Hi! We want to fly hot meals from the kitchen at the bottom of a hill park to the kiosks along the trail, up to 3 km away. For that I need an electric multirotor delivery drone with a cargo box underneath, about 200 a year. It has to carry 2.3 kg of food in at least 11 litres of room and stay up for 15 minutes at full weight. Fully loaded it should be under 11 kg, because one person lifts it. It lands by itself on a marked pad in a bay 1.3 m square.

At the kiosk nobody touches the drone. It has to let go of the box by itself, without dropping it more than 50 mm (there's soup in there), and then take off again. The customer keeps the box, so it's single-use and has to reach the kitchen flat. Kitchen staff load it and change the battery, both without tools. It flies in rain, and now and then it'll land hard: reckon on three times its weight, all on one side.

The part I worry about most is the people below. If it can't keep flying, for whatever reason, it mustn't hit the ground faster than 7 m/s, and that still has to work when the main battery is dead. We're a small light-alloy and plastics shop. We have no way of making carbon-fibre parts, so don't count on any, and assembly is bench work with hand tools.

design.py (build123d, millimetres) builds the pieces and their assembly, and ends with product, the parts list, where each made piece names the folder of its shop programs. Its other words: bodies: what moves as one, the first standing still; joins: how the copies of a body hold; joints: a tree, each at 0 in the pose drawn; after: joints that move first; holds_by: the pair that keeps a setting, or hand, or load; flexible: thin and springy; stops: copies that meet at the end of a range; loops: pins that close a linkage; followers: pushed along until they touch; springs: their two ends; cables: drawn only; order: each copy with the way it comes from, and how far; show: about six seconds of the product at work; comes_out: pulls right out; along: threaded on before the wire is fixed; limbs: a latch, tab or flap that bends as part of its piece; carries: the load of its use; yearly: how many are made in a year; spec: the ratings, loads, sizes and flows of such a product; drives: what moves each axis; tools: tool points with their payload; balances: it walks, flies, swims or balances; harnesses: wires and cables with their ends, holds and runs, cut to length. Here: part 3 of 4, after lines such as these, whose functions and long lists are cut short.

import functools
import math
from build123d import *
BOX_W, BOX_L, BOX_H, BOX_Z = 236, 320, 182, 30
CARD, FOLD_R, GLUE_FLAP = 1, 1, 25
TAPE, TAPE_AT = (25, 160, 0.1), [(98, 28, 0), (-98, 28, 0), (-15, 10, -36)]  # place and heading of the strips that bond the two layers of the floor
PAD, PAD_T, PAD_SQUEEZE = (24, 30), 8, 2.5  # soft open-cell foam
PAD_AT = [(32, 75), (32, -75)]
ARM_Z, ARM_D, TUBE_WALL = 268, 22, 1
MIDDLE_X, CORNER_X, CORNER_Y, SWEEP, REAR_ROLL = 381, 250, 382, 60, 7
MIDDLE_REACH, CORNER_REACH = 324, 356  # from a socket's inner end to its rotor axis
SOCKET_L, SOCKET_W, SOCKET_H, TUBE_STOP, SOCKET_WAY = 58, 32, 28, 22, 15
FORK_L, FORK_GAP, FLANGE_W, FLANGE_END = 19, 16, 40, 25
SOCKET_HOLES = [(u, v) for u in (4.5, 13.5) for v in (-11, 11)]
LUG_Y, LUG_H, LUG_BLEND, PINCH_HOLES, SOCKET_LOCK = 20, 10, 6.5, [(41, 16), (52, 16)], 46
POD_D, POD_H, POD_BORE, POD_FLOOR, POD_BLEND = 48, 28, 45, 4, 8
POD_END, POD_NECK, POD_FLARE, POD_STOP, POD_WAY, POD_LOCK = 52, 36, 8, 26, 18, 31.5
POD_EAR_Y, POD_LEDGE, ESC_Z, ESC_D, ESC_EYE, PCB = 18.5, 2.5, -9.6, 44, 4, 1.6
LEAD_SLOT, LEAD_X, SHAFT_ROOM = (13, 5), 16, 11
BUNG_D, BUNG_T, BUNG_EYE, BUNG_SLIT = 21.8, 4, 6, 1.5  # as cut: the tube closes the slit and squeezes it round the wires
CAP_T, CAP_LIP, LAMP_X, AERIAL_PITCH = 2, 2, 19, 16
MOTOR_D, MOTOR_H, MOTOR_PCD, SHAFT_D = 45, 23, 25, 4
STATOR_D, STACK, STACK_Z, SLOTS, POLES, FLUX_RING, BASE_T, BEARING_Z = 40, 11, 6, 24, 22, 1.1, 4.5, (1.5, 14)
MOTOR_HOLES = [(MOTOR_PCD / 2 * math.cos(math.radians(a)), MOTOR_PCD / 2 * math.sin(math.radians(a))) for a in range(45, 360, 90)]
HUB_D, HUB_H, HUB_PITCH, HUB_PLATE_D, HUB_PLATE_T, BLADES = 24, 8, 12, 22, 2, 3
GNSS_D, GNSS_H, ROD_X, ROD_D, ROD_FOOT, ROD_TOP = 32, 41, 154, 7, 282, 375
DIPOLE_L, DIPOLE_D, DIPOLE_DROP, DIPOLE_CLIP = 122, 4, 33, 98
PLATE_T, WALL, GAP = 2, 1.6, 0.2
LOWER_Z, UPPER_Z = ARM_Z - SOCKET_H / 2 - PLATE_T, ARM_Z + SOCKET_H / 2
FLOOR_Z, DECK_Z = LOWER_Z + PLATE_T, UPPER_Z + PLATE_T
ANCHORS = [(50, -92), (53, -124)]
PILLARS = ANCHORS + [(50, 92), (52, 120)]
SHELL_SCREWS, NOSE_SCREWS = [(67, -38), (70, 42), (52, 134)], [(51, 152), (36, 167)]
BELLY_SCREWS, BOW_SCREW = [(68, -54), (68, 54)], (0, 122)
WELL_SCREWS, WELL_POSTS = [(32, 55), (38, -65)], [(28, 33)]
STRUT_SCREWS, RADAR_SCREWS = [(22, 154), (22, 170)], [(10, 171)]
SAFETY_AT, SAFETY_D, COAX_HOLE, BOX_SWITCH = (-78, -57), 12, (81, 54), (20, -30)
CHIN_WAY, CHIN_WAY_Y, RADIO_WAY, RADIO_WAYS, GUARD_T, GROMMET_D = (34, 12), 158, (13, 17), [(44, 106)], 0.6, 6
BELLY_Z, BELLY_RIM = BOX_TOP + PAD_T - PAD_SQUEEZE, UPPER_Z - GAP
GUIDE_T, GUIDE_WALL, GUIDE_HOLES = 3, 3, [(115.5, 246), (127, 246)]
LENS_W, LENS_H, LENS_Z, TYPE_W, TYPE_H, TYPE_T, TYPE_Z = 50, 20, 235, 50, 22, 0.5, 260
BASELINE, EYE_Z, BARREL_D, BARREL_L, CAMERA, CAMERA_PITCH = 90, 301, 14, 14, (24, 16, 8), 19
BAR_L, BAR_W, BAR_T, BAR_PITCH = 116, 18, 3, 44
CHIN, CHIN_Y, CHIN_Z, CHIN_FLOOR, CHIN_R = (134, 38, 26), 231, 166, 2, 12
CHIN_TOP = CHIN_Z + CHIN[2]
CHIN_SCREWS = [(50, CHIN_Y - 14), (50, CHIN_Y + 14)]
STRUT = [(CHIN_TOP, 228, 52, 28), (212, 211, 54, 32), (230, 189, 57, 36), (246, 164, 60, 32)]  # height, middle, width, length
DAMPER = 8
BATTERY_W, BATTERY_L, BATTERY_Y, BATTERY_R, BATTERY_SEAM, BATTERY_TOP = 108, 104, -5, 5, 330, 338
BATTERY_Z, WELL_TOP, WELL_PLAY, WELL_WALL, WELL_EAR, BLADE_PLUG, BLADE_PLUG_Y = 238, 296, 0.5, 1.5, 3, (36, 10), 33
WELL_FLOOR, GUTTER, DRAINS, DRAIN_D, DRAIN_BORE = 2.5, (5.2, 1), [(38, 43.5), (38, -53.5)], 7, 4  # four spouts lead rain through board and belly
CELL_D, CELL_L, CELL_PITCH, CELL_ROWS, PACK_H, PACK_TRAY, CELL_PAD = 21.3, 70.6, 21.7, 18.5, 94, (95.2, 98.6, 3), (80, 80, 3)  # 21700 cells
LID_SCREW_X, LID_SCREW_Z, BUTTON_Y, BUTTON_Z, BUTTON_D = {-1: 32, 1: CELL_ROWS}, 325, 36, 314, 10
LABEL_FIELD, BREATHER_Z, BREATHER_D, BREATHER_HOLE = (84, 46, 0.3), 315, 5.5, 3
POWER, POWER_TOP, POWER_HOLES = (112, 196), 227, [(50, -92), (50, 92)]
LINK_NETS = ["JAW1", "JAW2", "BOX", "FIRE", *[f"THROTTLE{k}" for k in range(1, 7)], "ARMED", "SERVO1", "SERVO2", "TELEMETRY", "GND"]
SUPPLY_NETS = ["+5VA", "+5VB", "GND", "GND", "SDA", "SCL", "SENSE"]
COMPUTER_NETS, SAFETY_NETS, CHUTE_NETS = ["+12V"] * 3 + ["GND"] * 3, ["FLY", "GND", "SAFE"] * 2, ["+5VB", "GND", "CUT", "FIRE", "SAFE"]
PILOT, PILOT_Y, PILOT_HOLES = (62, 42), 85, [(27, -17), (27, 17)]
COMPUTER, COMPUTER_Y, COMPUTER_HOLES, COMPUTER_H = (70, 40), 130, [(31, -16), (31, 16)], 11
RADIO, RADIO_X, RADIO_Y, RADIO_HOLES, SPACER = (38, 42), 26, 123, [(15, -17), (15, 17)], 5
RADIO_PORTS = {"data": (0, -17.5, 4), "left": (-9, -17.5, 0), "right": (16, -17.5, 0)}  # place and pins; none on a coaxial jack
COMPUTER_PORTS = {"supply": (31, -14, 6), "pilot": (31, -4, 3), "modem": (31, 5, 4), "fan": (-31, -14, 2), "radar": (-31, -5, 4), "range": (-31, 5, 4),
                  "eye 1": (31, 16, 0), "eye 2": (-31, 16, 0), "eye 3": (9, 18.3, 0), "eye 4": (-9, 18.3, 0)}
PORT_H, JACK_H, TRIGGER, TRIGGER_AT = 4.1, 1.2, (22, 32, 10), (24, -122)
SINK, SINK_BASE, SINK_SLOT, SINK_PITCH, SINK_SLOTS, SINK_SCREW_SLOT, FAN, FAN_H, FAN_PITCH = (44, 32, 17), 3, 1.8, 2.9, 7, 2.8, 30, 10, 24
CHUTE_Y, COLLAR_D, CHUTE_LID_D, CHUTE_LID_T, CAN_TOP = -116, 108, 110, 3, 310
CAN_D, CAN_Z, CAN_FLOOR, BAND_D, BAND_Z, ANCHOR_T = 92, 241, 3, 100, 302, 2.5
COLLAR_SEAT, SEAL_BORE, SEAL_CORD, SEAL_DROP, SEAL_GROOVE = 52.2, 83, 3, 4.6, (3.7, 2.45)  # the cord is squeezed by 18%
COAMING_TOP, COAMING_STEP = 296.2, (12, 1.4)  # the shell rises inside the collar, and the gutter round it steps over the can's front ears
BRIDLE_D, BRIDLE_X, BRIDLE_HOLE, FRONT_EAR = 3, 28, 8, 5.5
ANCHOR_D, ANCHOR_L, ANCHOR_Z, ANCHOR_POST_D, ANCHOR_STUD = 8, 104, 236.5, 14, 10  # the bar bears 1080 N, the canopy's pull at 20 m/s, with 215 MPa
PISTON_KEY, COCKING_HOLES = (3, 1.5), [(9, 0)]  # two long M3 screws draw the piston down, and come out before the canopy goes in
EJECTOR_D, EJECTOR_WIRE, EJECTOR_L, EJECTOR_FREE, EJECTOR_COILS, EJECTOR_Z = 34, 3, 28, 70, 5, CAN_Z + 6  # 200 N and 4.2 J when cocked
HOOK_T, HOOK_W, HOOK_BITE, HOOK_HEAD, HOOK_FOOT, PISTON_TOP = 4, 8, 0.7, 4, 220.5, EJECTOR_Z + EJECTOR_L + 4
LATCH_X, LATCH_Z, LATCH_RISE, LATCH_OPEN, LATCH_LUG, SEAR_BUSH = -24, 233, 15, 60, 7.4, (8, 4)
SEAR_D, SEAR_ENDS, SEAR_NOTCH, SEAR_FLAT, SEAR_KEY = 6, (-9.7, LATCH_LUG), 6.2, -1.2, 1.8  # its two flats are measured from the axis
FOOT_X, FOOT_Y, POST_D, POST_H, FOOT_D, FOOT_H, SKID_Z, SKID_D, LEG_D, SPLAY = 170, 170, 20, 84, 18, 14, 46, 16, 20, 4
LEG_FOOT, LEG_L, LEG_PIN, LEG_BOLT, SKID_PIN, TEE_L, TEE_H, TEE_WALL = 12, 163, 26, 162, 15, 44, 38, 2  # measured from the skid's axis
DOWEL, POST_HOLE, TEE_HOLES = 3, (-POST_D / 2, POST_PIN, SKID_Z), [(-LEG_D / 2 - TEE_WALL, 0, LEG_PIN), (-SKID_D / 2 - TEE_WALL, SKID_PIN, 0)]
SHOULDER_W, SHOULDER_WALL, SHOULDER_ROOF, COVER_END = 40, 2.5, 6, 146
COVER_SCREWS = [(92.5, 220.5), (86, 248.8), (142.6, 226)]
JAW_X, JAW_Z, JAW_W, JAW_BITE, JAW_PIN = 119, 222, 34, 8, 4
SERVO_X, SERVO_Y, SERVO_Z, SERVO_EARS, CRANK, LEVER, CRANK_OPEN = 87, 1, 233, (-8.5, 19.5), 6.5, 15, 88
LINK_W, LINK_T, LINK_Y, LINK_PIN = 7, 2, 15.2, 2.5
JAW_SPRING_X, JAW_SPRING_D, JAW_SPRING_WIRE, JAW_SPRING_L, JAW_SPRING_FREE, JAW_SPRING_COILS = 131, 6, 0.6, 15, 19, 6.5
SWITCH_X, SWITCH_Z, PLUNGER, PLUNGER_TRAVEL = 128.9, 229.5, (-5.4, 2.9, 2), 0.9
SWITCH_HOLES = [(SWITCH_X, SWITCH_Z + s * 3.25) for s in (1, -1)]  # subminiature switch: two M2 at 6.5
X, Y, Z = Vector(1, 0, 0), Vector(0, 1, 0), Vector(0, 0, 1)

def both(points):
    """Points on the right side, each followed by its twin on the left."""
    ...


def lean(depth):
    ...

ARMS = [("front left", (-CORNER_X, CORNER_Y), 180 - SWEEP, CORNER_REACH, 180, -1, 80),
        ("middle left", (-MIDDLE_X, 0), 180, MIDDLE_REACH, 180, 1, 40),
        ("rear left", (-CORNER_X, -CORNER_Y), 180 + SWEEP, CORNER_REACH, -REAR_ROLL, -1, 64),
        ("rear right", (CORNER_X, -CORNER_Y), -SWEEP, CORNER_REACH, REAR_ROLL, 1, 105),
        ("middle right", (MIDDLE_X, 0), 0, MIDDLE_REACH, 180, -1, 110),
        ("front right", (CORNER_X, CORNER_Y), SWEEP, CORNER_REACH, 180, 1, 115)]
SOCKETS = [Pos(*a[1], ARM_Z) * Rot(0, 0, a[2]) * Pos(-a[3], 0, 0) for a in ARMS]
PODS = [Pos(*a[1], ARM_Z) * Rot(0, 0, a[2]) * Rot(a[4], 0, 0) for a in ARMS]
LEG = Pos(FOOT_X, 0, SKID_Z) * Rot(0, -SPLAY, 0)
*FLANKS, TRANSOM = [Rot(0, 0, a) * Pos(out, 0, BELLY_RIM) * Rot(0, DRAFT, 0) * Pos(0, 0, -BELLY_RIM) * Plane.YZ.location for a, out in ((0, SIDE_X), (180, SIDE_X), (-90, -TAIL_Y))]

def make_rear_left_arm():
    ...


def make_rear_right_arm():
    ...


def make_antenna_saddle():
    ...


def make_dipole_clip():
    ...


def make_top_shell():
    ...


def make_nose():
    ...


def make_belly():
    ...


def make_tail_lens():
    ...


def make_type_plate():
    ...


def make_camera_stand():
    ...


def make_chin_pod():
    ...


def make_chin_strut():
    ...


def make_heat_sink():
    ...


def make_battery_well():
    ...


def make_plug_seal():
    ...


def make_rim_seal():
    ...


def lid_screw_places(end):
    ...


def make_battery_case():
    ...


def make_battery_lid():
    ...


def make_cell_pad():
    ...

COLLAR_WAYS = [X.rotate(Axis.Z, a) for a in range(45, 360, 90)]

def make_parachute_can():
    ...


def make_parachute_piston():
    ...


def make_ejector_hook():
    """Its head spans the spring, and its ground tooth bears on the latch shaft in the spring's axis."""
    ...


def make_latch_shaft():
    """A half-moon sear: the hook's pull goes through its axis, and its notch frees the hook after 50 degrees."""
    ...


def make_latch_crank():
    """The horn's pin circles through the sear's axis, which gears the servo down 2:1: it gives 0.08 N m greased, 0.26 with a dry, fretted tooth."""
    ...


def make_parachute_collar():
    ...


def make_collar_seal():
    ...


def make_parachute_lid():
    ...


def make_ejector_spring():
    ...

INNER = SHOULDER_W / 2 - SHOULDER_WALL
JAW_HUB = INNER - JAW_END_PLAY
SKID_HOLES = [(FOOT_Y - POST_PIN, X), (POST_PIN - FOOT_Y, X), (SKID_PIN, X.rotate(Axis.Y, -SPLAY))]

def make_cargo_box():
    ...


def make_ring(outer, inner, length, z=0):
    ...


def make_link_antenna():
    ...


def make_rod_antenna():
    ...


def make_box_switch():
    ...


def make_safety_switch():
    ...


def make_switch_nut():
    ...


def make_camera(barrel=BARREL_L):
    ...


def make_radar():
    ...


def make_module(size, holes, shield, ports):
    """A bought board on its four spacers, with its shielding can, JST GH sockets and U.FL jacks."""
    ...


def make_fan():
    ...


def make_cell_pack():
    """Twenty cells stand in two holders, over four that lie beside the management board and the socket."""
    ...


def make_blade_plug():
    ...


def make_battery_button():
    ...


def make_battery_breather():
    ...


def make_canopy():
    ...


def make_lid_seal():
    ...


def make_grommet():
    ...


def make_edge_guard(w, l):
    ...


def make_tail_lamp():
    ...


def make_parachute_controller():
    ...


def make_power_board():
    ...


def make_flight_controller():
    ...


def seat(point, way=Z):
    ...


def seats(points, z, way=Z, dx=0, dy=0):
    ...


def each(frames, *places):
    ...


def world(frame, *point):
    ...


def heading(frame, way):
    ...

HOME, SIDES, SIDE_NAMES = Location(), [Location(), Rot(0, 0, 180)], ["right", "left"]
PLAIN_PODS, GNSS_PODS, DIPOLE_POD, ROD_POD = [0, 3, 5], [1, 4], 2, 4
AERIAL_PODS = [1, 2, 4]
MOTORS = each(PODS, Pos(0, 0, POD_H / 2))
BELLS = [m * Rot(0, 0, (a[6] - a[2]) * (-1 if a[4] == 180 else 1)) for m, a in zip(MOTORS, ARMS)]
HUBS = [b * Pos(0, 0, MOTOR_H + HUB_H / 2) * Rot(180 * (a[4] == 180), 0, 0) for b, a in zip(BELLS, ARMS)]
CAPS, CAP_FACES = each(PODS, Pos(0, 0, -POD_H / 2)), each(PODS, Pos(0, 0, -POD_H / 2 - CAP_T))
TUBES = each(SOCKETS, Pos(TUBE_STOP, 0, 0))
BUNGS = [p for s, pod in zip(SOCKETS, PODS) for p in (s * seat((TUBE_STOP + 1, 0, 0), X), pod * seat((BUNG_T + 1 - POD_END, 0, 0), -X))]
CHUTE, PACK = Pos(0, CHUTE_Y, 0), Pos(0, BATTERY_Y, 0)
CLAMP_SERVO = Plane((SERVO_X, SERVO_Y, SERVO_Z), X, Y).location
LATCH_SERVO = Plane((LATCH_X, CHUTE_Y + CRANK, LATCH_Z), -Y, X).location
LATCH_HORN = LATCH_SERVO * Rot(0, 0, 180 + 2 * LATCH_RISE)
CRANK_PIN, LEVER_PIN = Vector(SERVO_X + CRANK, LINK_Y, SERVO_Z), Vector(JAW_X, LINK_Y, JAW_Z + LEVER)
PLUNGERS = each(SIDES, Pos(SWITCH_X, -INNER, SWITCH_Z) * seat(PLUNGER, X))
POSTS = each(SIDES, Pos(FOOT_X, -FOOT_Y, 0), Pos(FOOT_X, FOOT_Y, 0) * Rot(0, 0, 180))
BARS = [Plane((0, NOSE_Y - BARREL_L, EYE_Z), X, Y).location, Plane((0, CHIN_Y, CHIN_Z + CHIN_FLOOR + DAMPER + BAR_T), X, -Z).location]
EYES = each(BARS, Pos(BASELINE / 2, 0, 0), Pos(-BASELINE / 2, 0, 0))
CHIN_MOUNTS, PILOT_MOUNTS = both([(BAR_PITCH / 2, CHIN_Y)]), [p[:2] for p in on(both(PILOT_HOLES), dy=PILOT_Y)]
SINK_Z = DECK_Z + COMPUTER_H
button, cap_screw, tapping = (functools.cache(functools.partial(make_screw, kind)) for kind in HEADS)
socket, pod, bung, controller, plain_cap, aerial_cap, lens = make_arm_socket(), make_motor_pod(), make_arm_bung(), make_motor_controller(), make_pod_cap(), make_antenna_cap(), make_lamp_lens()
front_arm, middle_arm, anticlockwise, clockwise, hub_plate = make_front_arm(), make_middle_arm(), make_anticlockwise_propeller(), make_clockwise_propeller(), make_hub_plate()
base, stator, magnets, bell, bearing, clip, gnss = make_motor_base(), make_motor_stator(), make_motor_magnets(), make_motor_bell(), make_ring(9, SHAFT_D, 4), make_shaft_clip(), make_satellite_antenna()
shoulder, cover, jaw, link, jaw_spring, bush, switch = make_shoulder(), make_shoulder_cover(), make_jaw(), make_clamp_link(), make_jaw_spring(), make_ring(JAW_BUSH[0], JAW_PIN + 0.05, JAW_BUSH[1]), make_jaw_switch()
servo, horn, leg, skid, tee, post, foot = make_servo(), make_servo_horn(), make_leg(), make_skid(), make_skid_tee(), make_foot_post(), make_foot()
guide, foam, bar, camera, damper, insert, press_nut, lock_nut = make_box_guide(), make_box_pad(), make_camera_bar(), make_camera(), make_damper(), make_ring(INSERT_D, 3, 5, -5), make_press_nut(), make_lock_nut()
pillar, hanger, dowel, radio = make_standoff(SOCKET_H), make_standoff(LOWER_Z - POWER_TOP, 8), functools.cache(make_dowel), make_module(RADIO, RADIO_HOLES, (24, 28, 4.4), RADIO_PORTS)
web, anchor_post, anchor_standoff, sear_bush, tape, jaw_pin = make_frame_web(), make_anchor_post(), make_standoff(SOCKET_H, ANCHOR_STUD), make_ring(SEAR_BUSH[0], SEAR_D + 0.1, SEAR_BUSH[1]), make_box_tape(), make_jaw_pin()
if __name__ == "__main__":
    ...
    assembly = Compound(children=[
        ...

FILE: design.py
        *[p * press_nut for p in seats(both(WELL_SCREWS), UPPER_Z, -Z)],  # Well nut
        Pos(*COAX_HOLE, UPPER_Z) * make_grommet(),  # Grommet
        Pos(0, CHIN_WAY_Y, UPPER_Z) * make_edge_guard(*CHIN_WAY),  # Long edge guard
        *[p * make_edge_guard(*RADIO_WAY) for p in seats(both(RADIO_WAYS), UPPER_Z)],  # Short edge guard
        *[TUBES[k] * front_arm for k in (0, 5)],  # Front arm
        *[TUBES[k] * middle_arm for k in (1, 4)],  # Middle arm
        TUBES[2] * make_rear_left_arm(),  # Rear left arm
        TUBES[3] * make_rear_right_arm(),  # Rear right arm
        *[p * cap_screw(3, 10) for p in each(SOCKETS, *seats(PINCH_HOLES, LUG_H / 2))],  # Pinch screw
        *[p * button(3, 4) for p in each(SOCKETS, Pos(SOCKET_LOCK, 0, SOCKET_H / 2))],  # Arm locking screw
        *[p * bung for p in BUNGS],  # Arm bung
        *[p * pod for p in PODS],  # Motor pod
        *[p * button(3, 4) for p in each(PODS, Pos(-POD_LOCK, 0, POD_H / 2))],  # Pod locking screw
        *[p * base for p in MOTORS],  # Motor base
        *[p * stator for p in MOTORS],  # Motor stator
        *[p * bearing for p in each(MOTORS, *[Pos(0, 0, z) for z in BEARING_Z])],  # Motor bearing
        *[p * bell for p in BELLS],  # Motor bell
        *[p * magnets for p in BELLS],  # Motor magnets
        *[p * clip for p in each(BELLS, Pos(0, 0, BEARING_Z[0] - 0.6))],  # Motor shaft clip
        *[p * button(3, 8) for p in each(MOTORS, *seats(MOTOR_HOLES, -POD_FLOOR, -Z))],  # Motor screw
        *[p * anticlockwise for p in HUBS[1::2]],  # Anticlockwise propeller
        *[p * clockwise for p in HUBS[0::2]],  # Clockwise propeller
        *[p * hub_plate for p in each(BELLS, Pos(0, 0, MOTOR_H + HUB_H))],  # Hub plate
        *[p * button(3, 14) for p in each(BELLS, *seats(both([(HUB_PITCH / 2, 0)]), MOTOR_H + HUB_H + HUB_PLATE_T))],  # Propeller screw
        *[p * controller for p in each(PODS, Pos(0, 0, ESC_Z))],  # Motor controller
        *[CAPS[k] * plain_cap for k in PLAIN_PODS],  # Pod cap
        *[CAPS[k] * aerial_cap for k in AERIAL_PODS],  # Antenna cap
        *[p * lens for p in each(CAP_FACES, seat((LAMP_X, 0, 0), -Z))],  # Lamp lens
        *[p * button(2.5, 12) for p in each(CAP_FACES, *seats([(0, POD_EAR_Y), (0, -POD_EAR_Y)], 0, -Z))],  # Cap screw
        *[CAP_FACES[k] * Rot(180, 0, 0) * gnss for k in GNSS_PODS],  # Satellite antenna
        CAP_FACES[DIPOLE_POD] * make_link_antenna(),  # Link antenna
        *[p * button(2.5, 6) for p in each([CAPS[k] for k in AERIAL_PODS], *seats(both([(AERIAL_PITCH / 2, 0)]), 0))],  # Antenna screw
        PODS[DIPOLE_POD] * Pos(-DIPOLE_CLIP, 0, 0) * make_dipole_clip(),  # Dipole clip
        Pos(ROD_X, 0, ARM_Z) * make_antenna_saddle(),  # Antenna saddle
        Pos(ROD_X, 0, ROD_FOOT) * make_rod_antenna(),  # Rod antenna
        Pos(0, 0, POWER_TOP - PCB) * make_power_board(),  # Power board
        Pos(0, BLADE_PLUG_Y, POWER_TOP) * make_blade_plug(),  # Blade plug
        Pos(*BOX_SWITCH, POWER_TOP - PCB) * make_box_switch(),  # Box switch
        *[p * button(3, 6) for p in seats(both(POWER_HOLES + WELL_POSTS), POWER_TOP - PCB, -Z)],  # Power board screw
        Pos(-RADIO_X, RADIO_Y, FLOOR_Z) * radio,  # Satellite receiver
        Pos(RADIO_X, RADIO_Y, FLOOR_Z) * radio,  # Modem
        *[p * button(2.5, 6) for s in (1, -1) for p in seats(both(RADIO_HOLES), LOWER_Z, -Z, s * RADIO_X, RADIO_Y)],  # Radio screw
        *[p * damper for p in seats(PILOT_MOUNTS, DECK_Z)],  # Controller damper
        Pos(0, PILOT_Y, DECK_Z + DAMPER) * make_flight_controller(),  # Flight controller
        *[p * button(3, 5) for p in seats(PILOT_MOUNTS, UPPER_Z, -Z) + seats(PILOT_MOUNTS, DECK_Z + DAMPER + PCB + 0.5)],  # Controller screw
        *[p * make_ring(7, 3.2, 0.5) for p in seats(PILOT_MOUNTS, DECK_Z + DAMPER + PCB)],  # Controller washer
        Pos(0, COMPUTER_Y, DECK_Z) * make_module(COMPUTER, COMPUTER_HOLES, (54, 32, COMPUTER_H - SPACER - PCB), COMPUTER_PORTS),  # Vision computer
        *[p * button(2.5, 6) for p in seats(both(COMPUTER_HOLES), UPPER_Z, -Z, 0, COMPUTER_Y)],  # Computer screw
        Pos(0, COMPUTER_Y, SINK_Z) * make_heat_sink(),  # Heat sink
        Pos(0, COMPUTER_Y, SINK_Z + SINK[2]) * make_fan(),  # Fan
        *[p * button(2.5, 30) for p in seats(both([(FAN_PITCH / 2, s * FAN_PITCH / 2) for s in (1, -1)]), SINK_Z + SINK[2] + FAN_H, Z, 0, COMPUTER_Y)],  # Fan screw
        Pos(0, RADAR_SCREWS[0][1], UPPER_Z) * make_radar(),  # Radar
        *[p * button(2.5, 10) for p in seats(both(RADAR_SCREWS), DECK_Z + 4)],  # Radar screw
        Pos(*SAFETY_AT, DECK_Z) * make_safety_switch(),  # Safety switch
        Pos(*SAFETY_AT, UPPER_Z - 2) * make_switch_nut(),  # Switch nut
        *[p * bar for p in BARS],  # Camera bar
        *[p * camera for p in EYES],  # Camera
        BARS[1] * make_camera(10),  # Rangefinder
        *[p * cap_screw(2, 6) for p in each(EYES + BARS[1:], *seats(both([(CAMERA_PITCH / 2, 0)]), BAR_T))],  # Camera screw
        HOME * make_nose(),  # Nose
        *[p * insert for p in seats(both(NOSE_SCREWS), DECK_Z, -Z)],  # Nose insert
        HOME * make_camera_stand(),  # Camera stand
        *[p * insert for p in each(BARS[:1], *seats(both([(BAR_PITCH / 2, 0)]), 0))],  # Stand insert
        *[p * button(3, 8) for p in each(BARS[:1], *seats(both([(BAR_PITCH / 2, 0)]), BAR_T))],  # Bar screw
        *[p * button(3, 6) for p in seats(both(NOSE_SCREWS), UPPER_Z, -Z)],  # Nose screw
        Pos(0, CHIN_Y, CHIN_Z) * make_chin_pod(),  # Chin pod
        *[p * damper for p in seats(CHIN_MOUNTS, CHIN_Z + CHIN_FLOOR)],  # Camera damper
        *[p * button(3, 5) for p in seats(CHIN_MOUNTS, CHIN_Z, -Z)],  # Damper screw
        *[p * button(3, 6) for p in seats(CHIN_MOUNTS, CHIN_Z + CHIN_FLOOR + DAMPER + BAR_T)],  # Chin bar screw
        HOME * make_chin_strut(),  # Chin strut
        *[p * tapping(2.2, 6.5) for p in seats(both(CHIN_SCREWS), CHIN_TOP)],  # Chin screw
        *[p * press_nut for p in seats(both(STRUT_SCREWS), FLOOR_Z)],  # Strut nut
        *[p * button(3, 10) for p in seats(both(STRUT_SCREWS), STRUT[-1][0], -Z)],  # Strut screw
        HOME * make_top_shell(),  # Top shell
        *[p * insert for p in seats(both(SHELL_SCREWS), DECK_Z, -Z)],  # Shell insert
        *[p * button(3, 6) for p in seats(both(SHELL_SCREWS), UPPER_Z, -Z)],  # Shell screw
        HOME * make_belly(),  # Belly
        *[p * button(3, 6) for p in seats(both(BELLY_SCREWS) + [BOW_SCREW], LOWER_Z - 2, -Z)],  # Belly screw
        TRANSOM * Pos(0, LENS_Z) * make_tail_lens(),  # Tail lens
        TRANSOM * Pos(0, TYPE_Z) * make_type_plate(),  # Type plate
        *[p * guide for p in each(FLANKS, HOME, Pos(0, 0, GUIDE_T) * Rot(0, 180, 0))],  # Box guide
        *[p * button(3, 12) for p in each(FLANKS, *seats(both(GUIDE_HOLES), GUIDE_T))],  # Guide screw
        *[p * lock_nut for p in each(FLANKS, *seats(both(GUIDE_HOLES), -GUIDE_WALL, -Z))],  # Guide nut
        *[p * foam for p in seats(both(PAD_AT), BELLY_Z - PAD_T)],  # Box pad
        PACK * make_battery_well(),  # Battery well
        Pos(0, BLADE_PLUG_Y, BATTERY_Z - GUTTER[1]) * make_plug_seal(),  # Plug seal
        PACK * Pos(0, 0, WELL_TOP) * make_rim_seal(),  # Rim seal
        *[p * insert for p in seats(both(WELL_POSTS), POWER_TOP, -Z)],  # Well insert
        *[p * button(3, 8) for p in seats(both(WELL_SCREWS), DECK_Z + WELL_EAR)],  # Well screw
        PACK * make_battery_case(),  # Battery case
        PACK * Pos(0, 0, BATTERY_Z + 2) * make_cell_pack(),  # Cell pack
        PACK * make_battery_lid(),  # Battery lid
        PACK * Pos(0, 0, BATTERY_TOP - 2 - CELL_PAD[2]) * make_cell_pad(),  # Cell pad
        PACK * seat((0, lean(BATTERY_SEAM - BREATHER_Z) - BATTERY_L / 2, BREATHER_Z), -Y) * make_battery_breather(),  # Battery breather
        *[PACK * seat(p, s * Y) * tapping(2.2, 6.5) for s in (1, -1) for p in lid_screw_places(s)],  # Battery screw
        seat((BATTERY_W / 2 - lean(BATTERY_SEAM - BUTTON_Z), BUTTON_Y, BUTTON_Z), X) * make_battery_button(),  # Battery button
        CHUTE * make_parachute_can(),  # Parachute can
        *[CHUTE * p * insert for p in seats(both(COCKING_HOLES), EJECTOR_Z)],  # Cocking insert
        *[CHUTE * seat((s * LATCH_LUG, 0, LATCH_Z), -s * X) * sear_bush for s in (1, -1)],  # Sear bush
        *[p * button(3, 10) for p in seats(both(ANCHORS), DECK_Z + ANCHOR_T)],  # Anchor screw
        CHUTE * Pos(0, 0, EJECTOR_Z) * make_ejector_spring(),  # Ejector spring
        CHUTE * make_parachute_piston(),  # Parachute piston
        CHUTE * Plane.YZ.offset(-HOOK_T / 2).location * make_ejector_hook(),  # Ejector hook

        CHUTE * Pos(0, 0, LATCH_Z) * Rot(LATCH_OPEN - 90, 0, 0) * make_latch_shaft(),  # Latch shaft
        CHUTE * Plane((SEAR_ENDS[0] + LINK_T, 0, LATCH_Z), Y, -X).location * make_latch_crank(),  # Latch crank
        CHUTE * make_canopy(),  # Canopy
        CHUTE * Pos(0, 0, CAN_TOP) * make_parachute_lid(),  # Parachute lid
        CHUTE * Pos(0, 0, CAN_TOP - SEAL_DROP) * make_lid_seal(),  # Lid seal
        CHUTE * Pos(0, 0, COAMING_TOP) * make_collar_seal(),  # Collar seal
        CHUTE * make_parachute_collar(),  # Parachute collar
        *[CHUTE * seat(way * COLLAR_SEAT + Z * BAND_Z, way) * tapping(2.2, 6.5) for way in COLLAR_WAYS],  # Collar screw
        Pos(*TRIGGER_AT, CAN_Z - TRIGGER[2]) * make_parachute_controller(),  # Parachute controller
        CHUTE * Plane((0, -38, LENS_Z - 1), X, -Y).location * make_tail_lamp(),  # Tail lamp
        *[p * servo for p in each(SIDES, CLAMP_SERVO) + [LATCH_SERVO]],  # Servo
        *[p * horn for p in each(SIDES, CLAMP_SERVO) + [LATCH_HORN]],  # Servo horn
        *[p * cap_screw(2, 6) for p in each(each(SIDES, CLAMP_SERVO), *[Pos(x, 0, 2) for x in SERVO_EARS])],  # Servo screw
        *[LATCH_SERVO * seat((x, 0, 0), -Z) * tapping(2.2, 6.5) for x in SERVO_EARS],  # Latch screw
        LATCH_HORN * Pos(CRANK, 0, 8 + GAP) * dowel(LINK_PIN, 8),  # Latch pin
        *[p * shoulder for p in SIDES],  # Shoulder
        *[p * cover for p in SIDES],  # Shoulder cover
        *[p * button(2.5, 8) for p in each(SIDES, *[seat((x, SHOULDER_W / 2, z), Y) for x, z in COVER_SCREWS])],  # Cover screw
        *[p * cap_screw(3, 14) for p in each(SIDES, *seats(SOCKET_HOLES, LOWER_Z - SHOULDER_ROOF, -Z, MIDDLE_X - MIDDLE_REACH))],  # Shoulder screw
        *[p * jaw for p in each(SIDES, Pos(JAW_X, 0, JAW_Z))],  # Jaw
        *[p * bush for p in each(SIDES, *[seat((JAW_X, s * JAW_HUB, JAW_Z), -s * Y) for s in (1, -1)])],  # Jaw bush
        *[p * jaw_pin for p in each(SIDES, seat((JAW_X, -SHOULDER_W / 2, JAW_Z), -Y))],  # Jaw pin
        *[p * lock_nut for p in each(SIDES, seat((JAW_X, SHOULDER_W / 2, JAW_Z), Y))],  # Jaw nut
        *[p * jaw_spring for p in each(SIDES, Pos(JAW_SPRING_X, 0, JAW_Z))],  # Jaw spring
        *[p * switch for p in each(SIDES, Pos(SWITCH_X, -INNER, SWITCH_Z))],  # Jaw switch
        *[p * dowel(1.6, 3) for p in PLUNGERS],  # Switch plunger
        *[p * cap_screw(2, 8) for p in each(SIDES, *[seat((x, 5.8 - INNER, z), Y) for x, z in SWITCH_HOLES])],  # Switch screw
        *[p * link for p in each(SIDES, Plane(CRANK_PIN, LEVER_PIN - CRANK_PIN, Y).location)],  # Clamp link
        *[p * dowel(LINK_PIN, 8) for p in each(SIDES, *[seat(at + Y * LINK_T, -Y) for at in (CRANK_PIN, LEVER_PIN)])],  # Link pin
        *[p * leg for p in each(SIDES, LEG)],  # Leg
        *[p * button(3, 30) for p in each(SIDES, LEG * seat((0, -LEG_D / 2 - 2, LEG_BOLT), -Y))],  # Leg bolt
        *[p * lock_nut for p in each(SIDES, LEG * seat((0, LEG_D / 2 + 2, LEG_BOLT), Y))],  # Leg nut
        *[p * tee for p in each(SIDES, LEG)],  # Skid tee
        *[p * dowel(DOWEL, 24) for p in each(SIDES, LEG * seat((-12, 0, LEG_PIN), X))],  # Leg pin
        *[p * skid for p in each(SIDES, Pos(FOOT_X, 0, SKID_Z))],  # Skid
        *[p * dowel(DOWEL, 20) for p in each(SIDES, *[seat(Vector(FOOT_X, y, SKID_Z) - way * 10, way) for y, way in SKID_HOLES])],  # Skid pin
        *[p * post for p in POSTS],  # Foot post
        *[p * foot for p in POSTS],  # Foot
        Pos(0, 0, BOX_Z) * make_cargo_box(),  # Cargo box
        *[Pos(x, y, BOX_Z + CARD) * Rot(0, 0, a) * tape for x, y, a in TAPE_AT],  # Box tape
    ])


#
# Rail     Source                              Volts  Amps
# VBAT     cell pack, through the blade plug   44.4   32 in flight, 95 peak
# ARM1-6   power board, a 15 A fuse each       44.4   5.3 in hover, 12 at full thrust; the motor controller limits it to 16
# +12V     power board U2, its own 2 A fuse    12     1.8 on three contacts each way: vision computer, with its cameras, radar, rangefinder, modem and fan
# +5VA     power board U1, its own 1 A fuse    5      0.4: flight controller and satellite receiver
# +5VB     power board U3, its own 1 A fuse    5      1.3: clamp servos, parachute, tail lamp, second feed of the flight controller
#
# Rotor motors: bridge of each motor controller (motor harness), fed and commanded by the power board (arm harness); it reports current, voltage and temperature.
# Battery: its gauge on the two signal pins of the blade plug, and a divider on the bus; both reach the flight controller (controller supply harness).
# Clamp servos and jaw switches: flight controller, through the link and clamp harnesses. The box switch stands on the power board.
# Latch servo: parachute controller (latch harness), which has its own reserve.
# Cameras, rangefinder, radar, modem, fan: vision computer. Satellite receiver: flight controller. Antennas: coax in the arm harnesses.
# Stop: RUN is high while either pole of the safety switch grounds FLY and the parachute controller gives no CUT. Each arm has it through a resistor of its own.
# RUN low blocks the upper half of each bridge, and the lower half brakes the rotor in 0.2 s, the time that the latch takes to open.
# In its other position the safety switch grounds SAFE, which disarms the parachute controller with or without the battery.

def wires(a, b, nets, size="AWG28", amps=0.1, start=1):
    """Pin for pin, from pin start of the first end; the current holds for supply and return. PTFE is thin enough for JST GH contacts."""
    colour = lambda net: "black" if net == "GND" else "red" if net[0] in "+V" else "white"
    return [[net, f"{a}.{k + start}", f"{b}.{k + 1}", f"{size} {colour(net)} PTFE", 0.01 if colour(net) == "white" else amps] for k, net in enumerate(nets)]


def coax(a, b):
    return {"kind": "coax", "d": 1.13, "from": a, "to": b}


def header(board, ref, **more):
    return {"board": board, "ref": ref, **more}


def lead(copy, at, out, row=Z, frame=HOME, **more):
    return {"on": copy, "by": "lead", "at": world(frame, *at), "out": heading(frame, out), "row": heading(frame, row), **more}


MODULES = {"Vision computer-1": (0, COMPUTER_Y, DECK_Z), "Satellite receiver-1": (-RADIO_X, RADIO_Y, FLOOR_Z), "Modem-1": (RADIO_X, RADIO_Y, FLOOR_Z)}
VISION, RECEIVER, MODEM = MODULES
BUS, AUTOPILOT = "Power board-1", "Flight controller-1"
ARM_TUBES = ["Front arm-1", "Middle arm-1", "Rear left arm-1", "Rear right arm-1", "Middle arm-2", "Front arm-2"]


def port(copy, name, **more):
    x, y, pins = (COMPUTER_PORTS if copy == VISION else RADIO_PORTS)[name]
    kind = {"by": f"JST GH {pins}", "row": [0, 1, 0] if x else [1, 0, 0], "keyed": "by lead length and a numbered sleeve"} if pins else {"by": "U.FL", "exit": [0, math.copysign(1, y), 0], "keyed": "by lead length"}
    return {"on": copy, "at": world(Pos(MODULES[copy]), x, y, SPACER + PCB + (PORT_H if pins else JACK_H)), "out": [0, 0, 1], **kind, **more}


def hold(at, along, frame=HOME, **how):
    return {**how, "at": world(frame, *at), "along": heading(frame, Vector(along).normalized())}


def jumper(name, after, a, b, way, nets=(), size="AWG28", amps=0.1, **holds):
    return {"name": name, "after": after, "ends": {"a": a, "b": b}, "holds": holds, "runs": [["a", *way, "b"]], **({"wires": wires("a", "b", nets, size, amps)} if nets else {"cables": [coax("a", "b")]})}


def motor_harness(k):
    """The leads are soldered with the controller outside the pod, and take one turn as it goes in."""
    return {"name": f"{ARMS[k][0]} motor", "after": f"Motor screw-{4 * k + 4}",
            "ends": {"motor": lead(f"Motor base-{k + 1}", (LEAD_X, 0, 0), -Z, Y, MOTORS[k], pitch=3.6), "bridge": header(f"Motor controller-{k + 1}", "J3")},
            "runs": [["motor", 70, *[world(PODS[k], *at) for at in ((12, 10, 4), (4, 0, 2), (11, -11, 1))], "bridge"]],
            "wires": [[phase, f"motor.{n}", f"bridge.{n}", f"AWG18 {colour} silicone", 6] for n, (phase, colour) in enumerate(zip("ABC", ("red", "yellow", "black")), 1)]}


# Front, middle and rear arm of the right side: where the bundle forks, its heading there, and a point on the way of the control wires
ARM_FORKS = [((64, 77, 268), (-1, -0.15, 0), (35, 75, 262)), ((63, 36, 268), (-0.1, 1, 0), (40, 58, 264)), ((67, -78, 268), (-1, 0.3, 0), (42, -66, 262))]
ARM_CUTS = [(291, 34, 30, 65), (261, 54, 37, 70), (291, 29, 30, 65)]  # in the tube, to the fork, to the power plug, to the control plug
# For the three arms with an antenna: its radio and jack, and the way of its coax from the fork
ARM_AERIALS = {1: (RECEIVER, "left", [85, [-52, 64, 277], [-37, 86, 268]]), 4: (RECEIVER, "right", [130, [48, 68, 278], [6, 72, 272], [-9, 88, 264]]),
               2: (MODEM, "left", [85, [-60, -66, 272], [-61, -30, 274], "socket", 95, [-58, 48, 277], [-54, 74, 278], "pillar", 85, [-20, 88, 276], [10, 88, 268]])}


def arm_harness(k):
    n, name, pod, side = k + 1, ARMS[k][0], PODS[k], math.copysign(1, ARMS[k][1][0])
    fork, along, over = ([side * x, y, z] for x, y, z in ARM_FORKS[min(k, 5 - k)])
    tube, root, power, control = ARM_CUTS[min(k, 5 - k)]
    seated = {"after": f"Motor controller-{n}"}  # the slack is drawn back through the bungs once the controller is in
    late = {"after": f"@{name} arm", "fitted_in_place": True}
    harness = {"name": f"{name} arm", "after": ARM_TUBES[k],
               "ends": {"bridge": header(f"Motor controller-{n}", "J1"), "logic": header(f"Motor controller-{n}", "J2", fitted_in_place=True),
                        "power": header(BUS, f"J1{n}", keyed="by lead length", **late), "control": header(BUS, f"J2{n}", keyed="by lead length", **late)},
               "holds": {"pod": hold((-33, 0, 2.5), -X, pod), "outer": hold((0, 0, BUNG_T / 2), Z, BUNGS[2 * k + 1], by=f"Arm bung-{2 * n}", **seated),
                         "inner": hold((0, 0, BUNG_T / 2), -Z, BUNGS[2 * k], by=f"Arm bung-{2 * n - 1}", **seated), "fork": hold(fork, along)},
               "runs": [["bridge", 22, "pod", 16, "outer"], ["logic", 34, world(pod, -14, 0, 7), "pod"], {"via": ["outer", tube, "inner"], "cover": "braid"},
                        ["inner", root, world(SOCKETS[k], FORK_L - 6, 0, 0), "fork", power, "power"], ["fork", control, over, "control"]],
               "wires": [[f"ARM{n}>FEED", "power.2", "bridge.1", "AWG16 red silicone", 5.3], ["GND", "power.1", "bridge.2", "AWG16 black silicone", 5.3],
                         *wires("control", "logic", ["GND", f"THROTTLE{n}>THROTTLE", f"RUN{n}>RUN", "TELEMETRY"])]}
    if k in ARM_AERIALS:
        radio, jack, way = ARM_AERIALS[k]
        harness["ends"] |= {"antenna": lead("Link antenna-1" if k == DIPOLE_POD else f"Satellite antenna-{GNSS_PODS.index(k) + 1}", (0, 0, 0), Z, Y, CAP_FACES[k]), "radio": port(radio, jack, **late)}
        harness["runs"] += [["antenna", 55, world(pod, 0, 0, -4), world(pod, -9, 5, 7), "pod"], ["fork", *way, "radio"]]
        harness["cables"] = [coax("antenna", "radio")]
    if k == DIPOLE_POD:
        harness["holds"]["socket"] = hold((3, 0, FORK_GAP / 2 - 0.7), -Y, SOCKETS[1], by="tape", on="Arm socket-2", after=late["after"])
        harness["holds"]["pillar"] = hold((3 - PILLARS[2][0], PILLARS[2][1] - 1.8, UPPER_Z - 4), X.rotate(Axis.Z, 60), by="tape", on="Frame standoff-4", after=late["after"])
    return harness


def clamp_harness(k):
    n, side = k + 1, SIDES[k]
    return {"name": f"{SIDE_NAMES[k]} clamp", "after": f"Clamp link-{n}",
            "ends": {"servo": lead(f"Servo-{n}", (SERVO_X + 5, -11, SERVO_Z + 6), Z, Y, side), "switch": lead(f"Jaw switch-{n}", (SWITCH_X - 3, -14.5, SWITCH_Z + 6.4), Z, Y, side),
                     "board": header(BUS, f"J{7 + n}", after=f"@{SIDE_NAMES[k]} leg")},
            "holds": {"wall": hold((108, 0.9 - INNER, 241), -X, side, by="glue", on=f"Shoulder-{n}"), "fork": hold((78, -12, 241), -X, side)},
            "runs": [["switch", 22, "wall", 32, "fork", 38, world(side, 65, -19, 235), "board"], ["servo", 17, "fork"]],
            "wires": wires("board", "servo", ["+5VB", "GND", f"SERVO{n}"], "AWG26", 0.5) + wires("board", "switch", [f"JAW{n}", "GND"], start=4)}


CHIN_HARNESS = {
    "name": "chin", "after": "Chin bar screw-1",
    "ends": {"right camera": lead("Camera-3", (BASELINE / 2 - 12, 0, -4), -X, Y, BARS[1]), "left camera": lead("Camera-4", (12 - BASELINE / 2, 0, -4), X, Y, BARS[1]),
             "rangefinder": lead("Rangefinder-1", (0, 2, -CAMERA[2]), -Z, X, BARS[1]), **{name: port(VISION, name, after="@deck") for name in ("eye 3", "eye 4", "range")}},
    "holds": {"low": hold((0, 212, 211), (0, -1, 1)), "high": hold((0, 158, 266), Z)},
    "runs": [["rangefinder", 32, "low"], ["right camera", 55, [16, 228, 192], "low"], ["left camera", 55, [-16, 228, 192], "low"], {"via": ["low", 85, [0, 189, 230], [0, 164, 247], "high"], "cover": "braid"},
             ["high", 34, "eye 3"], ["high", 34, "eye 4"], ["high", 85, [-3, 160, 296], [-26, 152, 308], "range"]],
    "wires": wires("range", "rangefinder", ["+5V", "GND", "RANGE_TX", "RANGE_RX"]), "cables": [coax("right camera", "eye 3"), coax("left camera", "eye 4")]}


def bridle(s):
    """One leg of the parachute's aramid bridle: straight down through piston and vent to an eye spliced round the anchor bar."""
    x, y, r = s * BRIDLE_X, ANCHORS[0][1], (ANCHOR_D + BRIDLE_D) / 2 + 0.1
    eye = [["frame", [x, y + r * u, ANCHOR_Z + r * v], [0, -v, u]] for u, v in ((-1, 0), (0, -1), (1, 0))]
    return {"d": BRIDLE_D, "finish": "yellow fabric", "through": [["parachute", [x, y - BRIDLE_D / 2, EJECTOR_Z], [0, -0.2, -1]], *eye, ["frame", [x, y + BRIDLE_D / 2, EJECTOR_Z - 2], [0, -0.3, 1]]]}


HARNESSES = [
    *[build(k) for k in range(6) for build in (motor_harness, arm_harness)], clamp_harness(0), clamp_harness(1), CHIN_HARNESS,
    jumper("link", "@deck", header(BUS, "J2"), header(AUTOPILOT, "J1"), [90, [-8, 55, 283], [-8, 61, 307]], LINK_NETS),
    jumper("controller supply", "@deck", header(BUS, "J3"), header(AUTOPILOT, "J2"), [90, [13, 55, 283], [13, 61, 307]], SUPPLY_NETS, amps=0.4),
    jumper("computer supply", "@deck", header(BUS, "J4"), port(VISION, "supply"), [115, [22, 80, 262], [44, 102, 283], [39, 110, 305]], COMPUTER_NETS, "AWG26", 0.6),
    jumper("computer data", "@deck", header(AUTOPILOT, "J4"), port(VISION, "pilot"), [55, [28, 106, 312]], ["GND", "HOST_TX", "HOST_RX"]),
    jumper("satellite receiver", "Frame web-1", header(AUTOPILOT, "J3", after="@deck"), port(RECEIVER, "data"), [75, [-36, 95, 307], [-44, 103, 283], [-35, 105, 275]], ["+5V", "GND", "GNSS_TX", "GNSS_RX"], amps=0.2),
    jumper("modem", "Frame web-1", port(VISION, "modem", after="@deck"), port(MODEM, "data"), [75, [42, 124, 304], [44, 110, 283], [35, 107, 275]], ["+5V", "GND", "MODEM_TX", "MODEM_RX"], amps=0.4),
    jumper("radar", "Fan screw-1", port(VISION, "radar"), lead("Radar-1", (-24, RADAR_SCREWS[0][1] - 5, 274), -Y, X), [110, [-40, 118, 304], [-44, 110, 283], [-40, 122, 275]], ["+5V", "GND", "CAN_H", "CAN_L"], amps=0.4),
    jumper("fan", "Fan screw-1", port(VISION, "fan"), lead("Fan-1", (-FAN / 2, COMPUTER_Y - 8, SINK_Z + SINK[2] + 4), -X, Y), [30], ["+12V", "GND"]),
    *[jumper(f"{name} forward camera", "Bar screw-1", lead(f"Camera-{k + 1}", (0, 0, -CAMERA[2]), -Z, X, EYES[k]), port(VISION, f"eye {k + 1}"), [29]) for k, name in enumerate(SIDE_NAMES)],
    jumper("rod antenna", "@deck", lead("Rod antenna-1", (ROD_X - ROD_D / 2, 0, ROD_FOOT + 11), -X), port(MODEM, "right"),
           [30, "tie", 130, [100, 14, 289], [COAX_HOLE[0] + 3, COAX_HOLE[1] - 5, 290], [*COAX_HOLE, 283], [74, 55, 277], "tape", 39],
           tape=hold((48, 76, UPPER_Z - 0.7), (-1, 1.5, 0), by="tape", on="Upper plate-1"), tie=hold((SOCKET_L + 68, 0, ARM_Z + ARM_D / 2 + 0.7), -X, tie="Middle arm-2")),
    jumper("safety switch", "@deck", header(BUS, "J5"), lead("Safety switch-1", (*SAFETY_AT, DECK_Z - 14), -Z, Y), [75, [-40, -72, 252], [-62, -62, 258]], SAFETY_NETS),
    jumper("latch", "Parachute controller-1", lead("Parachute controller-1", (0, -TRIGGER[1] / 2, -6), -Y, X, Pos(*TRIGGER_AT, CAN_Z), by="JST PH 3"), lead("Servo-3", (17, 0, -14), X, Y, LATCH_SERVO),
           [70, [-4, CHUTE_Y - 31, 236]], ["+5V", "GND", "LATCH"], "AWG24", 1.2),
    jumper("parachute", "@ejector", header(BUS, "J6"), lead("Parachute controller-1", (TRIGGER[0] / 2, 0, -6), X, Y, Pos(*TRIGGER_AT, CAN_Z)), [55, [22, -103, 232], [33, -103, 235], [40, -109, 235]], CHUTE_NETS, "AWG26", 0.5),
    jumper("tail lamp", "@ejector", header(BUS, "J7"), lead("Tail lamp-1", (15, CHUTE_Y - 40.5, LENS_Z - 1), X), [85, [45, -106, 233], [47, -128, 234]], ["+5VB", "GND"]),
]


# Order of assembly

def c(name, *numbers):
    return [f"{name}-{k}" for k in numbers or [1]]


def run(name, count, lot=0):
    """The copies of one lot, where a piece comes in lots of count."""
    return c(name, *range(lot * count + 1, (lot + 1) * count + 1))


def put(copies, way=None, travel=30, frame=HOME):
    copies = [copies] if isinstance(copies, str) else copies
    return {"put": copies} if way is None else {"put": copies, "from": heading(frame, way), "travel": travel}


def group(name, *steps):
    return {"group": name, "steps": list(steps)}


ARM_CAPS = [f"Pod cap-{PLAIN_PODS.index(k) + 1}" if k in PLAIN_PODS else f"Antenna cap-{AERIAL_PODS.index(k) + 1}" for k in range(6)]
PROPELLERS = [f"{'Anticlockwise' if a[5] > 0 else 'Clockwise'} propeller-{k // 2 + 1}" for k, a in enumerate(ARMS)]


def arm_steps(k):
    n, pod, name = k + 1, PODS[k], ARMS[k][0]
    motor = [f"Motor {part}-{n}" for part in ("base", "stator", "bell", "magnets", "shaft clip")] + run("Motor bearing", 2, k)
    cap = [put(ARM_CAPS[k]), put(c("Lamp lens", n), -Z, 10, pod)]
    if k in AERIAL_PODS:
        cap += [put("Link antenna-1" if k == DIPOLE_POD else c("Satellite antenna", GNSS_PODS.index(k) + 1), -Z, 20, pod), put(run("Antenna screw", 2, AERIAL_PODS.index(k)), Z, 15, pod)]
    extras = {DIPOLE_POD: [put("Dipole clip-1", -X, 260, pod)], ROD_POD: [put("Antenna saddle-1", -X, 100), put("Rod antenna-1", Z)]}.get(k, [])
    return [group(f"{name} arm",
                  put(ARM_TUBES[k]), put(c("Arm bung", 2 * n - 1), -X, 15, pod), put(c("Arm bung", 2 * n), X, 35, pod),  # the bungs close round the threaded wires
                  put(c("Motor pod", n), X, 40, pod), put(c("Pod locking screw", n), Z, 10, pod),
                  put(motor, Z, 30, pod), put(run("Motor screw", 4, k), -Z, 40, pod), put(c("Motor controller", n), -Z, 25, pod),
                  group(f"{name} cap", *cap), put(f"@{name} cap", -Z, 20, pod), put(run("Cap screw", 2, k), -Z, 60, pod), *extras),
            put(f"@{name} arm", X, 50, pod), put(c("Arm locking screw", n) + run("Pinch screw", 2, k), Z)]


def leg_steps(k):
    n, side, name = k + 1, SIDES[k], SIDE_NAMES[k]
    leg = side * LEG
    return [group(f"{name} leg",
                  put(c("Shoulder", n)), put(c("Jaw switch", n) + c("Switch plunger", n), Y, 50, side), put(c("Servo", n) + c("Servo horn", n), Y, 50, side), put(run("Servo screw", 2, k) + run("Switch screw", 2, k), Y, 50, side),
                  group(f"{name} jaw", put(c("Jaw", n)), put(c("Jaw bush", 2 * n - 1), Y, 15, side), put(c("Jaw bush", 2 * n), -Y, 15, side), put(c("Jaw spring", n), Z, 15)),
                  put(f"@{name} jaw", Y, 50, side), put(c("Jaw pin", n), -Y, 55, side), put(run("Link pin", 2, k), Y, 15, side), put(c("Clamp link", n), Y, 15, side),
                  put(c("Shoulder cover", n), Y, 20, side), put(run("Cover screw", 3, k) + c("Jaw nut", n), Y, 20, side),
                  put(c("Leg", n), -Z, 40, leg), put(c("Leg bolt", n), -Y, 40, side), put(c("Leg nut", n), Y, 20, side), put(c("Skid tee", n), -Z, 40, leg), put(c("Leg pin", n), X, 30, leg),
                  put(c("Skid", n), Y, 200, side), put(c("Skid pin", 3 * n), X, 30, leg), put(c("Foot post", 2 * n - 1), -Y, 30, side), put(c("Foot post", 2 * n), Y, 30, side),
                  put(c("Skid pin", 3 * n - 2, 3 * n - 1), X, 30, side), put(run("Foot", 2, k), -Z, 20)),
            put(f"@{name} leg", -Z, 60), put(run("Shoulder screw", 4, k), -Z, 50)]


JAWS_OPEN = {f"{name} clamp": CRANK_OPEN for name in SIDE_NAMES}
ORDER = [
    put("Lower plate-1"), put(run("Belly nut", 5) + run("Strut nut", 4), Z),
    *[step for k, a in enumerate(ARMS) for step in (group(f"{a[0]} socket", put(c("Arm socket", k + 1)), put(run("Socket dowel", 2, k), -Z)), put(f"@{a[0]} socket", Z))],
    put(run("Lower frame screw", 18), -Z),
    put(run("Frame standoff", 6), Z), put(run("Standoff screw", 4) + run("Board standoff", 2), -Z),
    group("anchor", put("Anchor bar-1"), put("Anchor post-1", X), put("Anchor post-2", -X)), put("@anchor", -Z), put(run("Anchor standoff", 2), Z),
    put(["Satellite receiver-1", "Modem-1"], Z, 40), put(run("Radio screw", 8), -Z),
    group("power board", put("Power board-1"), put("Blade plug-1", Z), put("Box switch-1", -Z)), put("@power board", -Z, 40), put(run("Power board screw", 4), -Z),
    *[step for k in range(6) for step in arm_steps(k)],
    *[step for k in range(2) for step in leg_steps(k)],
    group("chin", put("Chin pod-1"), put(run("Camera damper", 2), Z), put(run("Damper screw", 2), -Z),
          group("landing cameras", put("Camera bar-2"), put(c("Camera", 3, 4) + c("Rangefinder"), Z), put(c("Camera screw", *range(5, 11)), -Z)),
          put("@landing cameras", Z, 40), put(run("Chin bar screw", 2), Z), put("Chin strut-1", Z), put(run("Chin screw", 4), Z)),
    put("@chin", -Z), put(run("Strut screw", 4), -Z, 40), put(run("Frame web", 4), Z),
    group("deck", put("Upper plate-1"), put(["Grommet-1", "Long edge guard-1", *run("Short edge guard", 2)], Z), put(run("Well nut", 4) + c("Radar"), -Z), put("Camera stand-1", Z), put(run("Stand insert", 2), Y),
          put(run("Radar screw", 2) + run("Controller damper", 4) + ["Vision computer-1", "Safety switch-1"], Z),
          put(run("Controller screw", 4) + run("Computer screw", 4) + c("Switch nut"), -Z), put(["Flight controller-1", "Heat sink-1"], Z), put(run("Controller washer", 4) + c("Fan"), Z),
          put(run("Controller screw", 4, 1) + run("Fan screw", 4), Z)),
    put("@deck", Z, 60), put(run("Upper frame screw", 28), Z),
    group("well", put("Battery well-1"), put(run("Well insert", 2), -Z), put(["Plug seal-1", "Rim seal-1"], Z, 70)), put("@well", Z, 90), put(run("Well screw", 4), Z), put(c("Power board screw", 5, 6), -Z),
    # The cocking screws hold the piston until the canopy goes in, and the ground pin locks the hook from then on
    group("ejector", put("Parachute can-1"), put(run("Cocking insert", 2), Z, 70), put("Sear bush-1", X, 10), put("Sear bush-2", -X, 10),
          put("Ejector spring-1", Z, 80), group("piston", put("Parachute piston-1"), put("Ejector hook-1", Z, 70)), put("@piston", Z, 100),
          group("latch servo", put(["Servo-3", "Servo horn-3"]), put("Latch pin-1", X)), put("@latch servo", -Z), put(run("Latch screw", 2), -X, 40),
          put("Latch crank-1", -Y, 20, Rot(LATCH_RISE, 0, 0)), put("Latch shaft-1", X, 20),
          {"put": ["Parachute controller-1"], "path": [[0, -11, 0], [0, 0, -30]]}, put("Tail lamp-1", -Z)),
    put("@ejector", Z, 100), put(run("Anchor screw", 4), Z, 40),
    group("forward cameras", put("Camera bar-1"), put(c("Camera", 1, 2), -Y), put(run("Camera screw", 4), Y)), put("@forward cameras", Y), put(run("Bar screw", 2), Y),
    group("nose", put("Nose-1"), put(run("Nose insert", 4), -Z)), {"put": ["@nose"], "path": [[0, 14, 0], [0, 0, 1.8], [0, 50, 0]]}, put(run("Nose screw", 4), -Z, 45),
    group("top shell", put("Top shell-1"), put(run("Shell insert", 6), -Z)), put("@top shell", Z, 70), put(run("Shell screw", 6), -Z, 45),
    put("Collar seal-1", Z), put("Parachute collar-1", Z, 50), *[put(c("Collar screw", k + 1), way, 12) for k, way in enumerate(COLLAR_WAYS)],
    group("belly", put("Belly-1"), put(["Tail lens-1", "Type plate-1"], -Y), put(run("Box pad", 4), -Z),
          *[put(run(name, count, k), way, 15, FLANKS[k]) for k in range(2) for name, count, way in (("Box guide", 2, Z), ("Guide screw", 4, Z), ("Guide nut", 4, -Z))]),
    put("@belly", -Z, 100), put(run("Belly screw", 5), -Z, 50),
    put("Canopy-1", Z, 80), group("lid", put("Parachute lid-1"), put("Lid seal-1", -Z, 15)), put("@lid", Z),
    *[put(copies, Z, 30, PODS[k]) for k in range(6) for copies in (PROPELLERS[k], c("Hub plate", k + 1), run("Propeller screw", 2, k))],
    group("battery", put("Battery case-1"), put("Cell pack-1", Z, 110), put("Battery button-1", X), put("Battery breather-1", -Y),
          group("battery lid", put("Battery lid-1"), put("Cell pad-1", -Z, 60)), put("@battery lid", Z, 60), put(c("Battery screw", 1, 2), Y), put(c("Battery screw", 3, 4), -Y)),
    put("@battery", Z, 110),
    group("box", put("Cargo box-1"), put(run("Box tape", 3), -Y, BOX_L)), put("@box", -Z, 220),  # offered up while the servos hold the jaws open
]


def made(name, material, finish, **more):
    return {name: {"folder": name.lower().replace(" ", "_"), "material": material, "finish": finish, **more}}


def bought(name, what, material, finish, grams, *threads):
    return {name: {"bought": what, "material": material, "finish": finish, "grams": grams, **({"threads": [t for some in threads for t in some]} if threads else {})}}


def standard(size, *names, finish="blackened steel"):
    return {name: {"bought": size, "finish": finish} for name in names}


def tapped(d, points, z0, z1, male=False):
    return [{"male": male, "d": d, "pitch": {2: 0.4, 2.5: 0.45, 3: 0.5, 12: 0.75}[d], "from": [x, y, z0], "to": [x, y, z1]} for x, y in points]


YELLOW, BLACK, WHITE, CARBON, BRONZE = "#f4c81e paint", "#1c1d20 plastic", "#eceef0 plastic", "#222327 anodised", "#382826 anodised"
AL7075, AL6061, NYLON = "aluminium 7075-T6", "aluminium 6061-T6", "PA6-GF30"
MOTOR = "brushless outrunner motor 4011, 24 slots 22 poles, 160 KV, 44.4 V, 700 W peak, shaft 4"
SERVO = "sealed metal-gear servo 23 x 12 x 25 with magnetic sensor and aluminium horn, 5 V, 0.65 N m"
SWITCH = "sealed subminiature microswitch 12.8 x 6.5 x 5.8 with sprung plunger and leads, 1 A"
SAFETY = "sealed latching push switch 12 mm, two-pole changeover, with nut and leads, 24 V 1 A"
CENTRE = [(0, 0)]
ROTORS = [f"{a[0]} rotor" for a in ARMS]
spin = lambda turns: {rotor: 360 * turns for rotor in ROTORS}

product = {
    "name": "Six-rotor delivery drone with cargo box",
    "yearly": 200,
    "pieces": {
        **made("Lower plate", AL7075, CARBON), **made("Upper plate", AL7075, CARBON), **made("Frame web", AL7075, CARBON), **made("Arm socket", AL6061, BRONZE), **made("Motor pod", AL7075, BRONZE),
        **made("Front arm", AL7075, CARBON), **made("Middle arm", AL7075, CARBON), **made("Rear left arm", AL7075, CARBON), **made("Rear right arm", AL7075, CARBON),
        **made("Arm bung", "silicone", "black rubber"), **made("Pod cap", "ASA", BLACK), **made("Antenna cap", "ASA", BLACK), **made("Hub plate", AL6061, CARBON),  # sealant beds the caps and closes the motor's holes
        **made("Anticlockwise propeller", NYLON, "#77787c plastic"), **made("Clockwise propeller", NYLON, "#77787c plastic"),
        **made("Antenna saddle", "PA12", BLACK), **made("Dipole clip", "PA12", BLACK),
        **made("Top shell", "PA12", YELLOW), **made("Nose", "PA12", YELLOW), **made("Belly", "ASA", BLACK), **made("Chin pod", "PA12", YELLOW), **made("Chin strut", "PA12", BLACK),
        **made("Tail lens", "resin", "#2f9c82 plastic"), **made("Type plate", "PET", WHITE), **made("Box guide", AL7075, CARBON), **made("Box pad", "foam", "black foam"),
        **made("Camera bar", AL6061, CARBON), **made("Camera stand", "PA12", BLACK), **made("Heat sink", "aluminium 6063-T6", CARBON),  # the sink lies on thermal paste
        **made("Battery well", "PA12", BLACK), **made("Battery case", "PC-ABS V0", WHITE), **made("Battery lid", "PC-ABS V0", WHITE),
        **made("Plug seal", "foam", "black foam"), **made("Rim seal", "foam", "black foam"), **made("Collar seal", "foam", "black foam"), **made("Cell pad", "foam", "black foam"),
        **made("Anchor bar", AL7075, CARBON), **made("Anchor post", AL7075, CARBON),
        **made("Parachute can", "PA12", BLACK), **made("Parachute piston", "PA12", WHITE), **made("Parachute collar", "PA12", BLACK), **made("Parachute lid", "PA12", YELLOW),
        **made("Ejector spring", "stainless steel 304", "stainless steel"), **made("Jaw spring", "stainless steel 304", "stainless steel"),  # hard-drawn spring wire
        **made("Ejector hook", "stainless steel 420", "stainless steel"), **made("Latch shaft", "stainless steel 420", "stainless steel"), **made("Latch crank", "stainless steel 304", "stainless steel"),
        **made("Shoulder", AL7075, CARBON), **made("Shoulder cover", "PA12", BLACK), **made("Jaw", "PA12", BLACK), **made("Clamp link", "stainless steel 304", "stainless steel"),
        **made("Leg", AL7075, CARBON), **made("Skid", AL7075, CARBON), **made("Skid tee", NYLON, BLACK), **made("Foot post", NYLON, BLACK), **made("Foot", "rubber EPDM", "black rubber"),
        **made("Cargo box", "card", "#eef0f4 card"),  # coated board, its lap glued and its flaps taped shut
        **made("Motor controller", "FR4", "green"), **made("Power board", "FR4", "green"), **made("Flight controller", "FR4", "green"),  # all three are conformally coated
        **bought("Motor base", MOTOR, "aluminium", "black anodised", 20, tapped(3, MOTOR_HOLES, 0, BASE_T)),
        **bought("Motor stator", MOTOR, "copper on silicon steel", "copper", 78), **bought("Motor bearing", MOTOR, "steel", "steel", 1),
        **bought("Motor bell", MOTOR, "aluminium and steel", "black anodised", 28, tapped(3, both([(HUB_PITCH / 2, 0)]), MOTOR_H, MOTOR_H - 4.6)),
        **bought("Motor magnets", MOTOR, "NdFeB", "nickel", 14), **bought("Motor shaft clip", MOTOR, "steel", "steel", 0.1),
        **bought("Lamp lens", "press-in light pipe 3 mm, domed", "PC", "white plastic", 0.1),
        **bought("Satellite antenna", "helical multiband GNSS antenna 32 x 41 with coax lead", "PC", BLACK, 24, tapped(2.5, both([(AERIAL_PITCH / 2, 0)]), 0, 5)),
        **bought("Link antenna", "right-angle dipole antenna 1.4 GHz with flange and coax lead", "ABS", BLACK, 12, tapped(2.5, both([(AERIAL_PITCH / 2, 0)]), 0, -4.6)),
        **bought("Rod antenna", "LTE rod antenna 7 x 93 with coax lead", "ABS", BLACK, 7),
        **bought("Servo", SERVO, "aluminium", "black anodised", 21), **bought("Servo horn", SERVO, "aluminium", "aluminium", 2),
        **bought("Jaw switch", SWITCH, "PBT", BLACK, 1), **bought("Switch plunger", SWITCH, "acetal", "red plastic", 0.01), **bought("Jaw bush", "polymer plain bush 4 x 5.5 x 6", "acetal", "grey plastic", 0.1),
        **bought("Box switch", "long-plunger detector switch 8 x 8, board mount, 0.1 A", "PBT", BLACK, 0.8),
        **bought("Safety switch", SAFETY, "aluminium", "black anodised", 5, tapped(12, CENTRE, 0, -10, True)), **bought("Switch nut", SAFETY, "brass", "nickel", 1, tapped(12, CENTRE, 0, 2)),
        **bought("Camera", "sealed global-shutter camera module with lens and coax lead, 1 W", "aluminium", "#0c0d10 plastic", 12, tapped(2, both([(CAMERA_PITCH / 2, 0)]), 0, -5)),
        **bought("Rangefinder", "laser rangefinder module 12 m, 5 V 0.4 W", "PC", BLACK, 7, tapped(2, both([(CAMERA_PITCH / 2, 0)]), 0, -5)),
        **bought("Radar", "millimetre-wave radar module 77 GHz, 5 V 2 W", "PBT", BLACK, 35, tapped(2.5, both([(RADAR_SCREWS[0][0], 0)]), 0, -6)),
        **bought("Satellite receiver", "dual-antenna RTK receiver module, 5 V 0.8 W", "FR4", "nickel", 15, tapped(2.5, both(RADIO_HOLES), 0, SPACER)),
        **bought("Modem", "cellular and data-link modem module, 5 V 2 W", "FR4", "nickel", 16, tapped(2.5, both(RADIO_HOLES), 0, SPACER)),
        **bought("Vision computer", "vision computer module 70 x 40 on carrier, 12 V 10 W", "FR4", "nickel", 40, tapped(2.5, both(COMPUTER_HOLES), 0, SPACER),
                 tapped(2.5, both([(FAN_PITCH / 2, s * FAN_PITCH / 2) for s in (1, -1)]), COMPUTER_H, COMPUTER_H - 4)),
        **bought("Fan", "axial fan 30 x 30 x 10, 12 V 0.8 W", "PBT", BLACK, 9),
        **{name: bought(name, "silicone vibration mount 8 x 8, two tapped holes M3", "silicone", "blue rubber", 1, tapped(3, CENTRE, 0, 3.6), tapped(3, CENTRE, DAMPER, 4.4))[name] for name in ("Controller damper", "Camera damper")},
        **bought("Cell pack", "lithium battery pack 12S2P 44.4 V 10 Ah 444 Wh of high-rate 21700 cells, with fuse, protection, balancer, SMBus fuel gauge, precharge switch, thermistor and floating blade socket",
                 "lithium-ion cells", "#3c5f9a plastic", 2000),
        **bought("Blade plug", "battery connector with six blades and two signal pins, board mount, 60 V 100 A", "PA and gold-plated copper", "gold", 14),
        **bought("Battery button", "silicone key cap 10 mm", "silicone", "black rubber", 0.3),
        **bought("Battery breather", "membrane vent plug for a 3 mm hole", "PC", "grey plastic", 0.05),

        **bought("Sear bush", "PTFE-lined wrapped plain bush 6 x 8 x 4", "bronze", "bronze", 0.6),  # bushes and tooth are greased
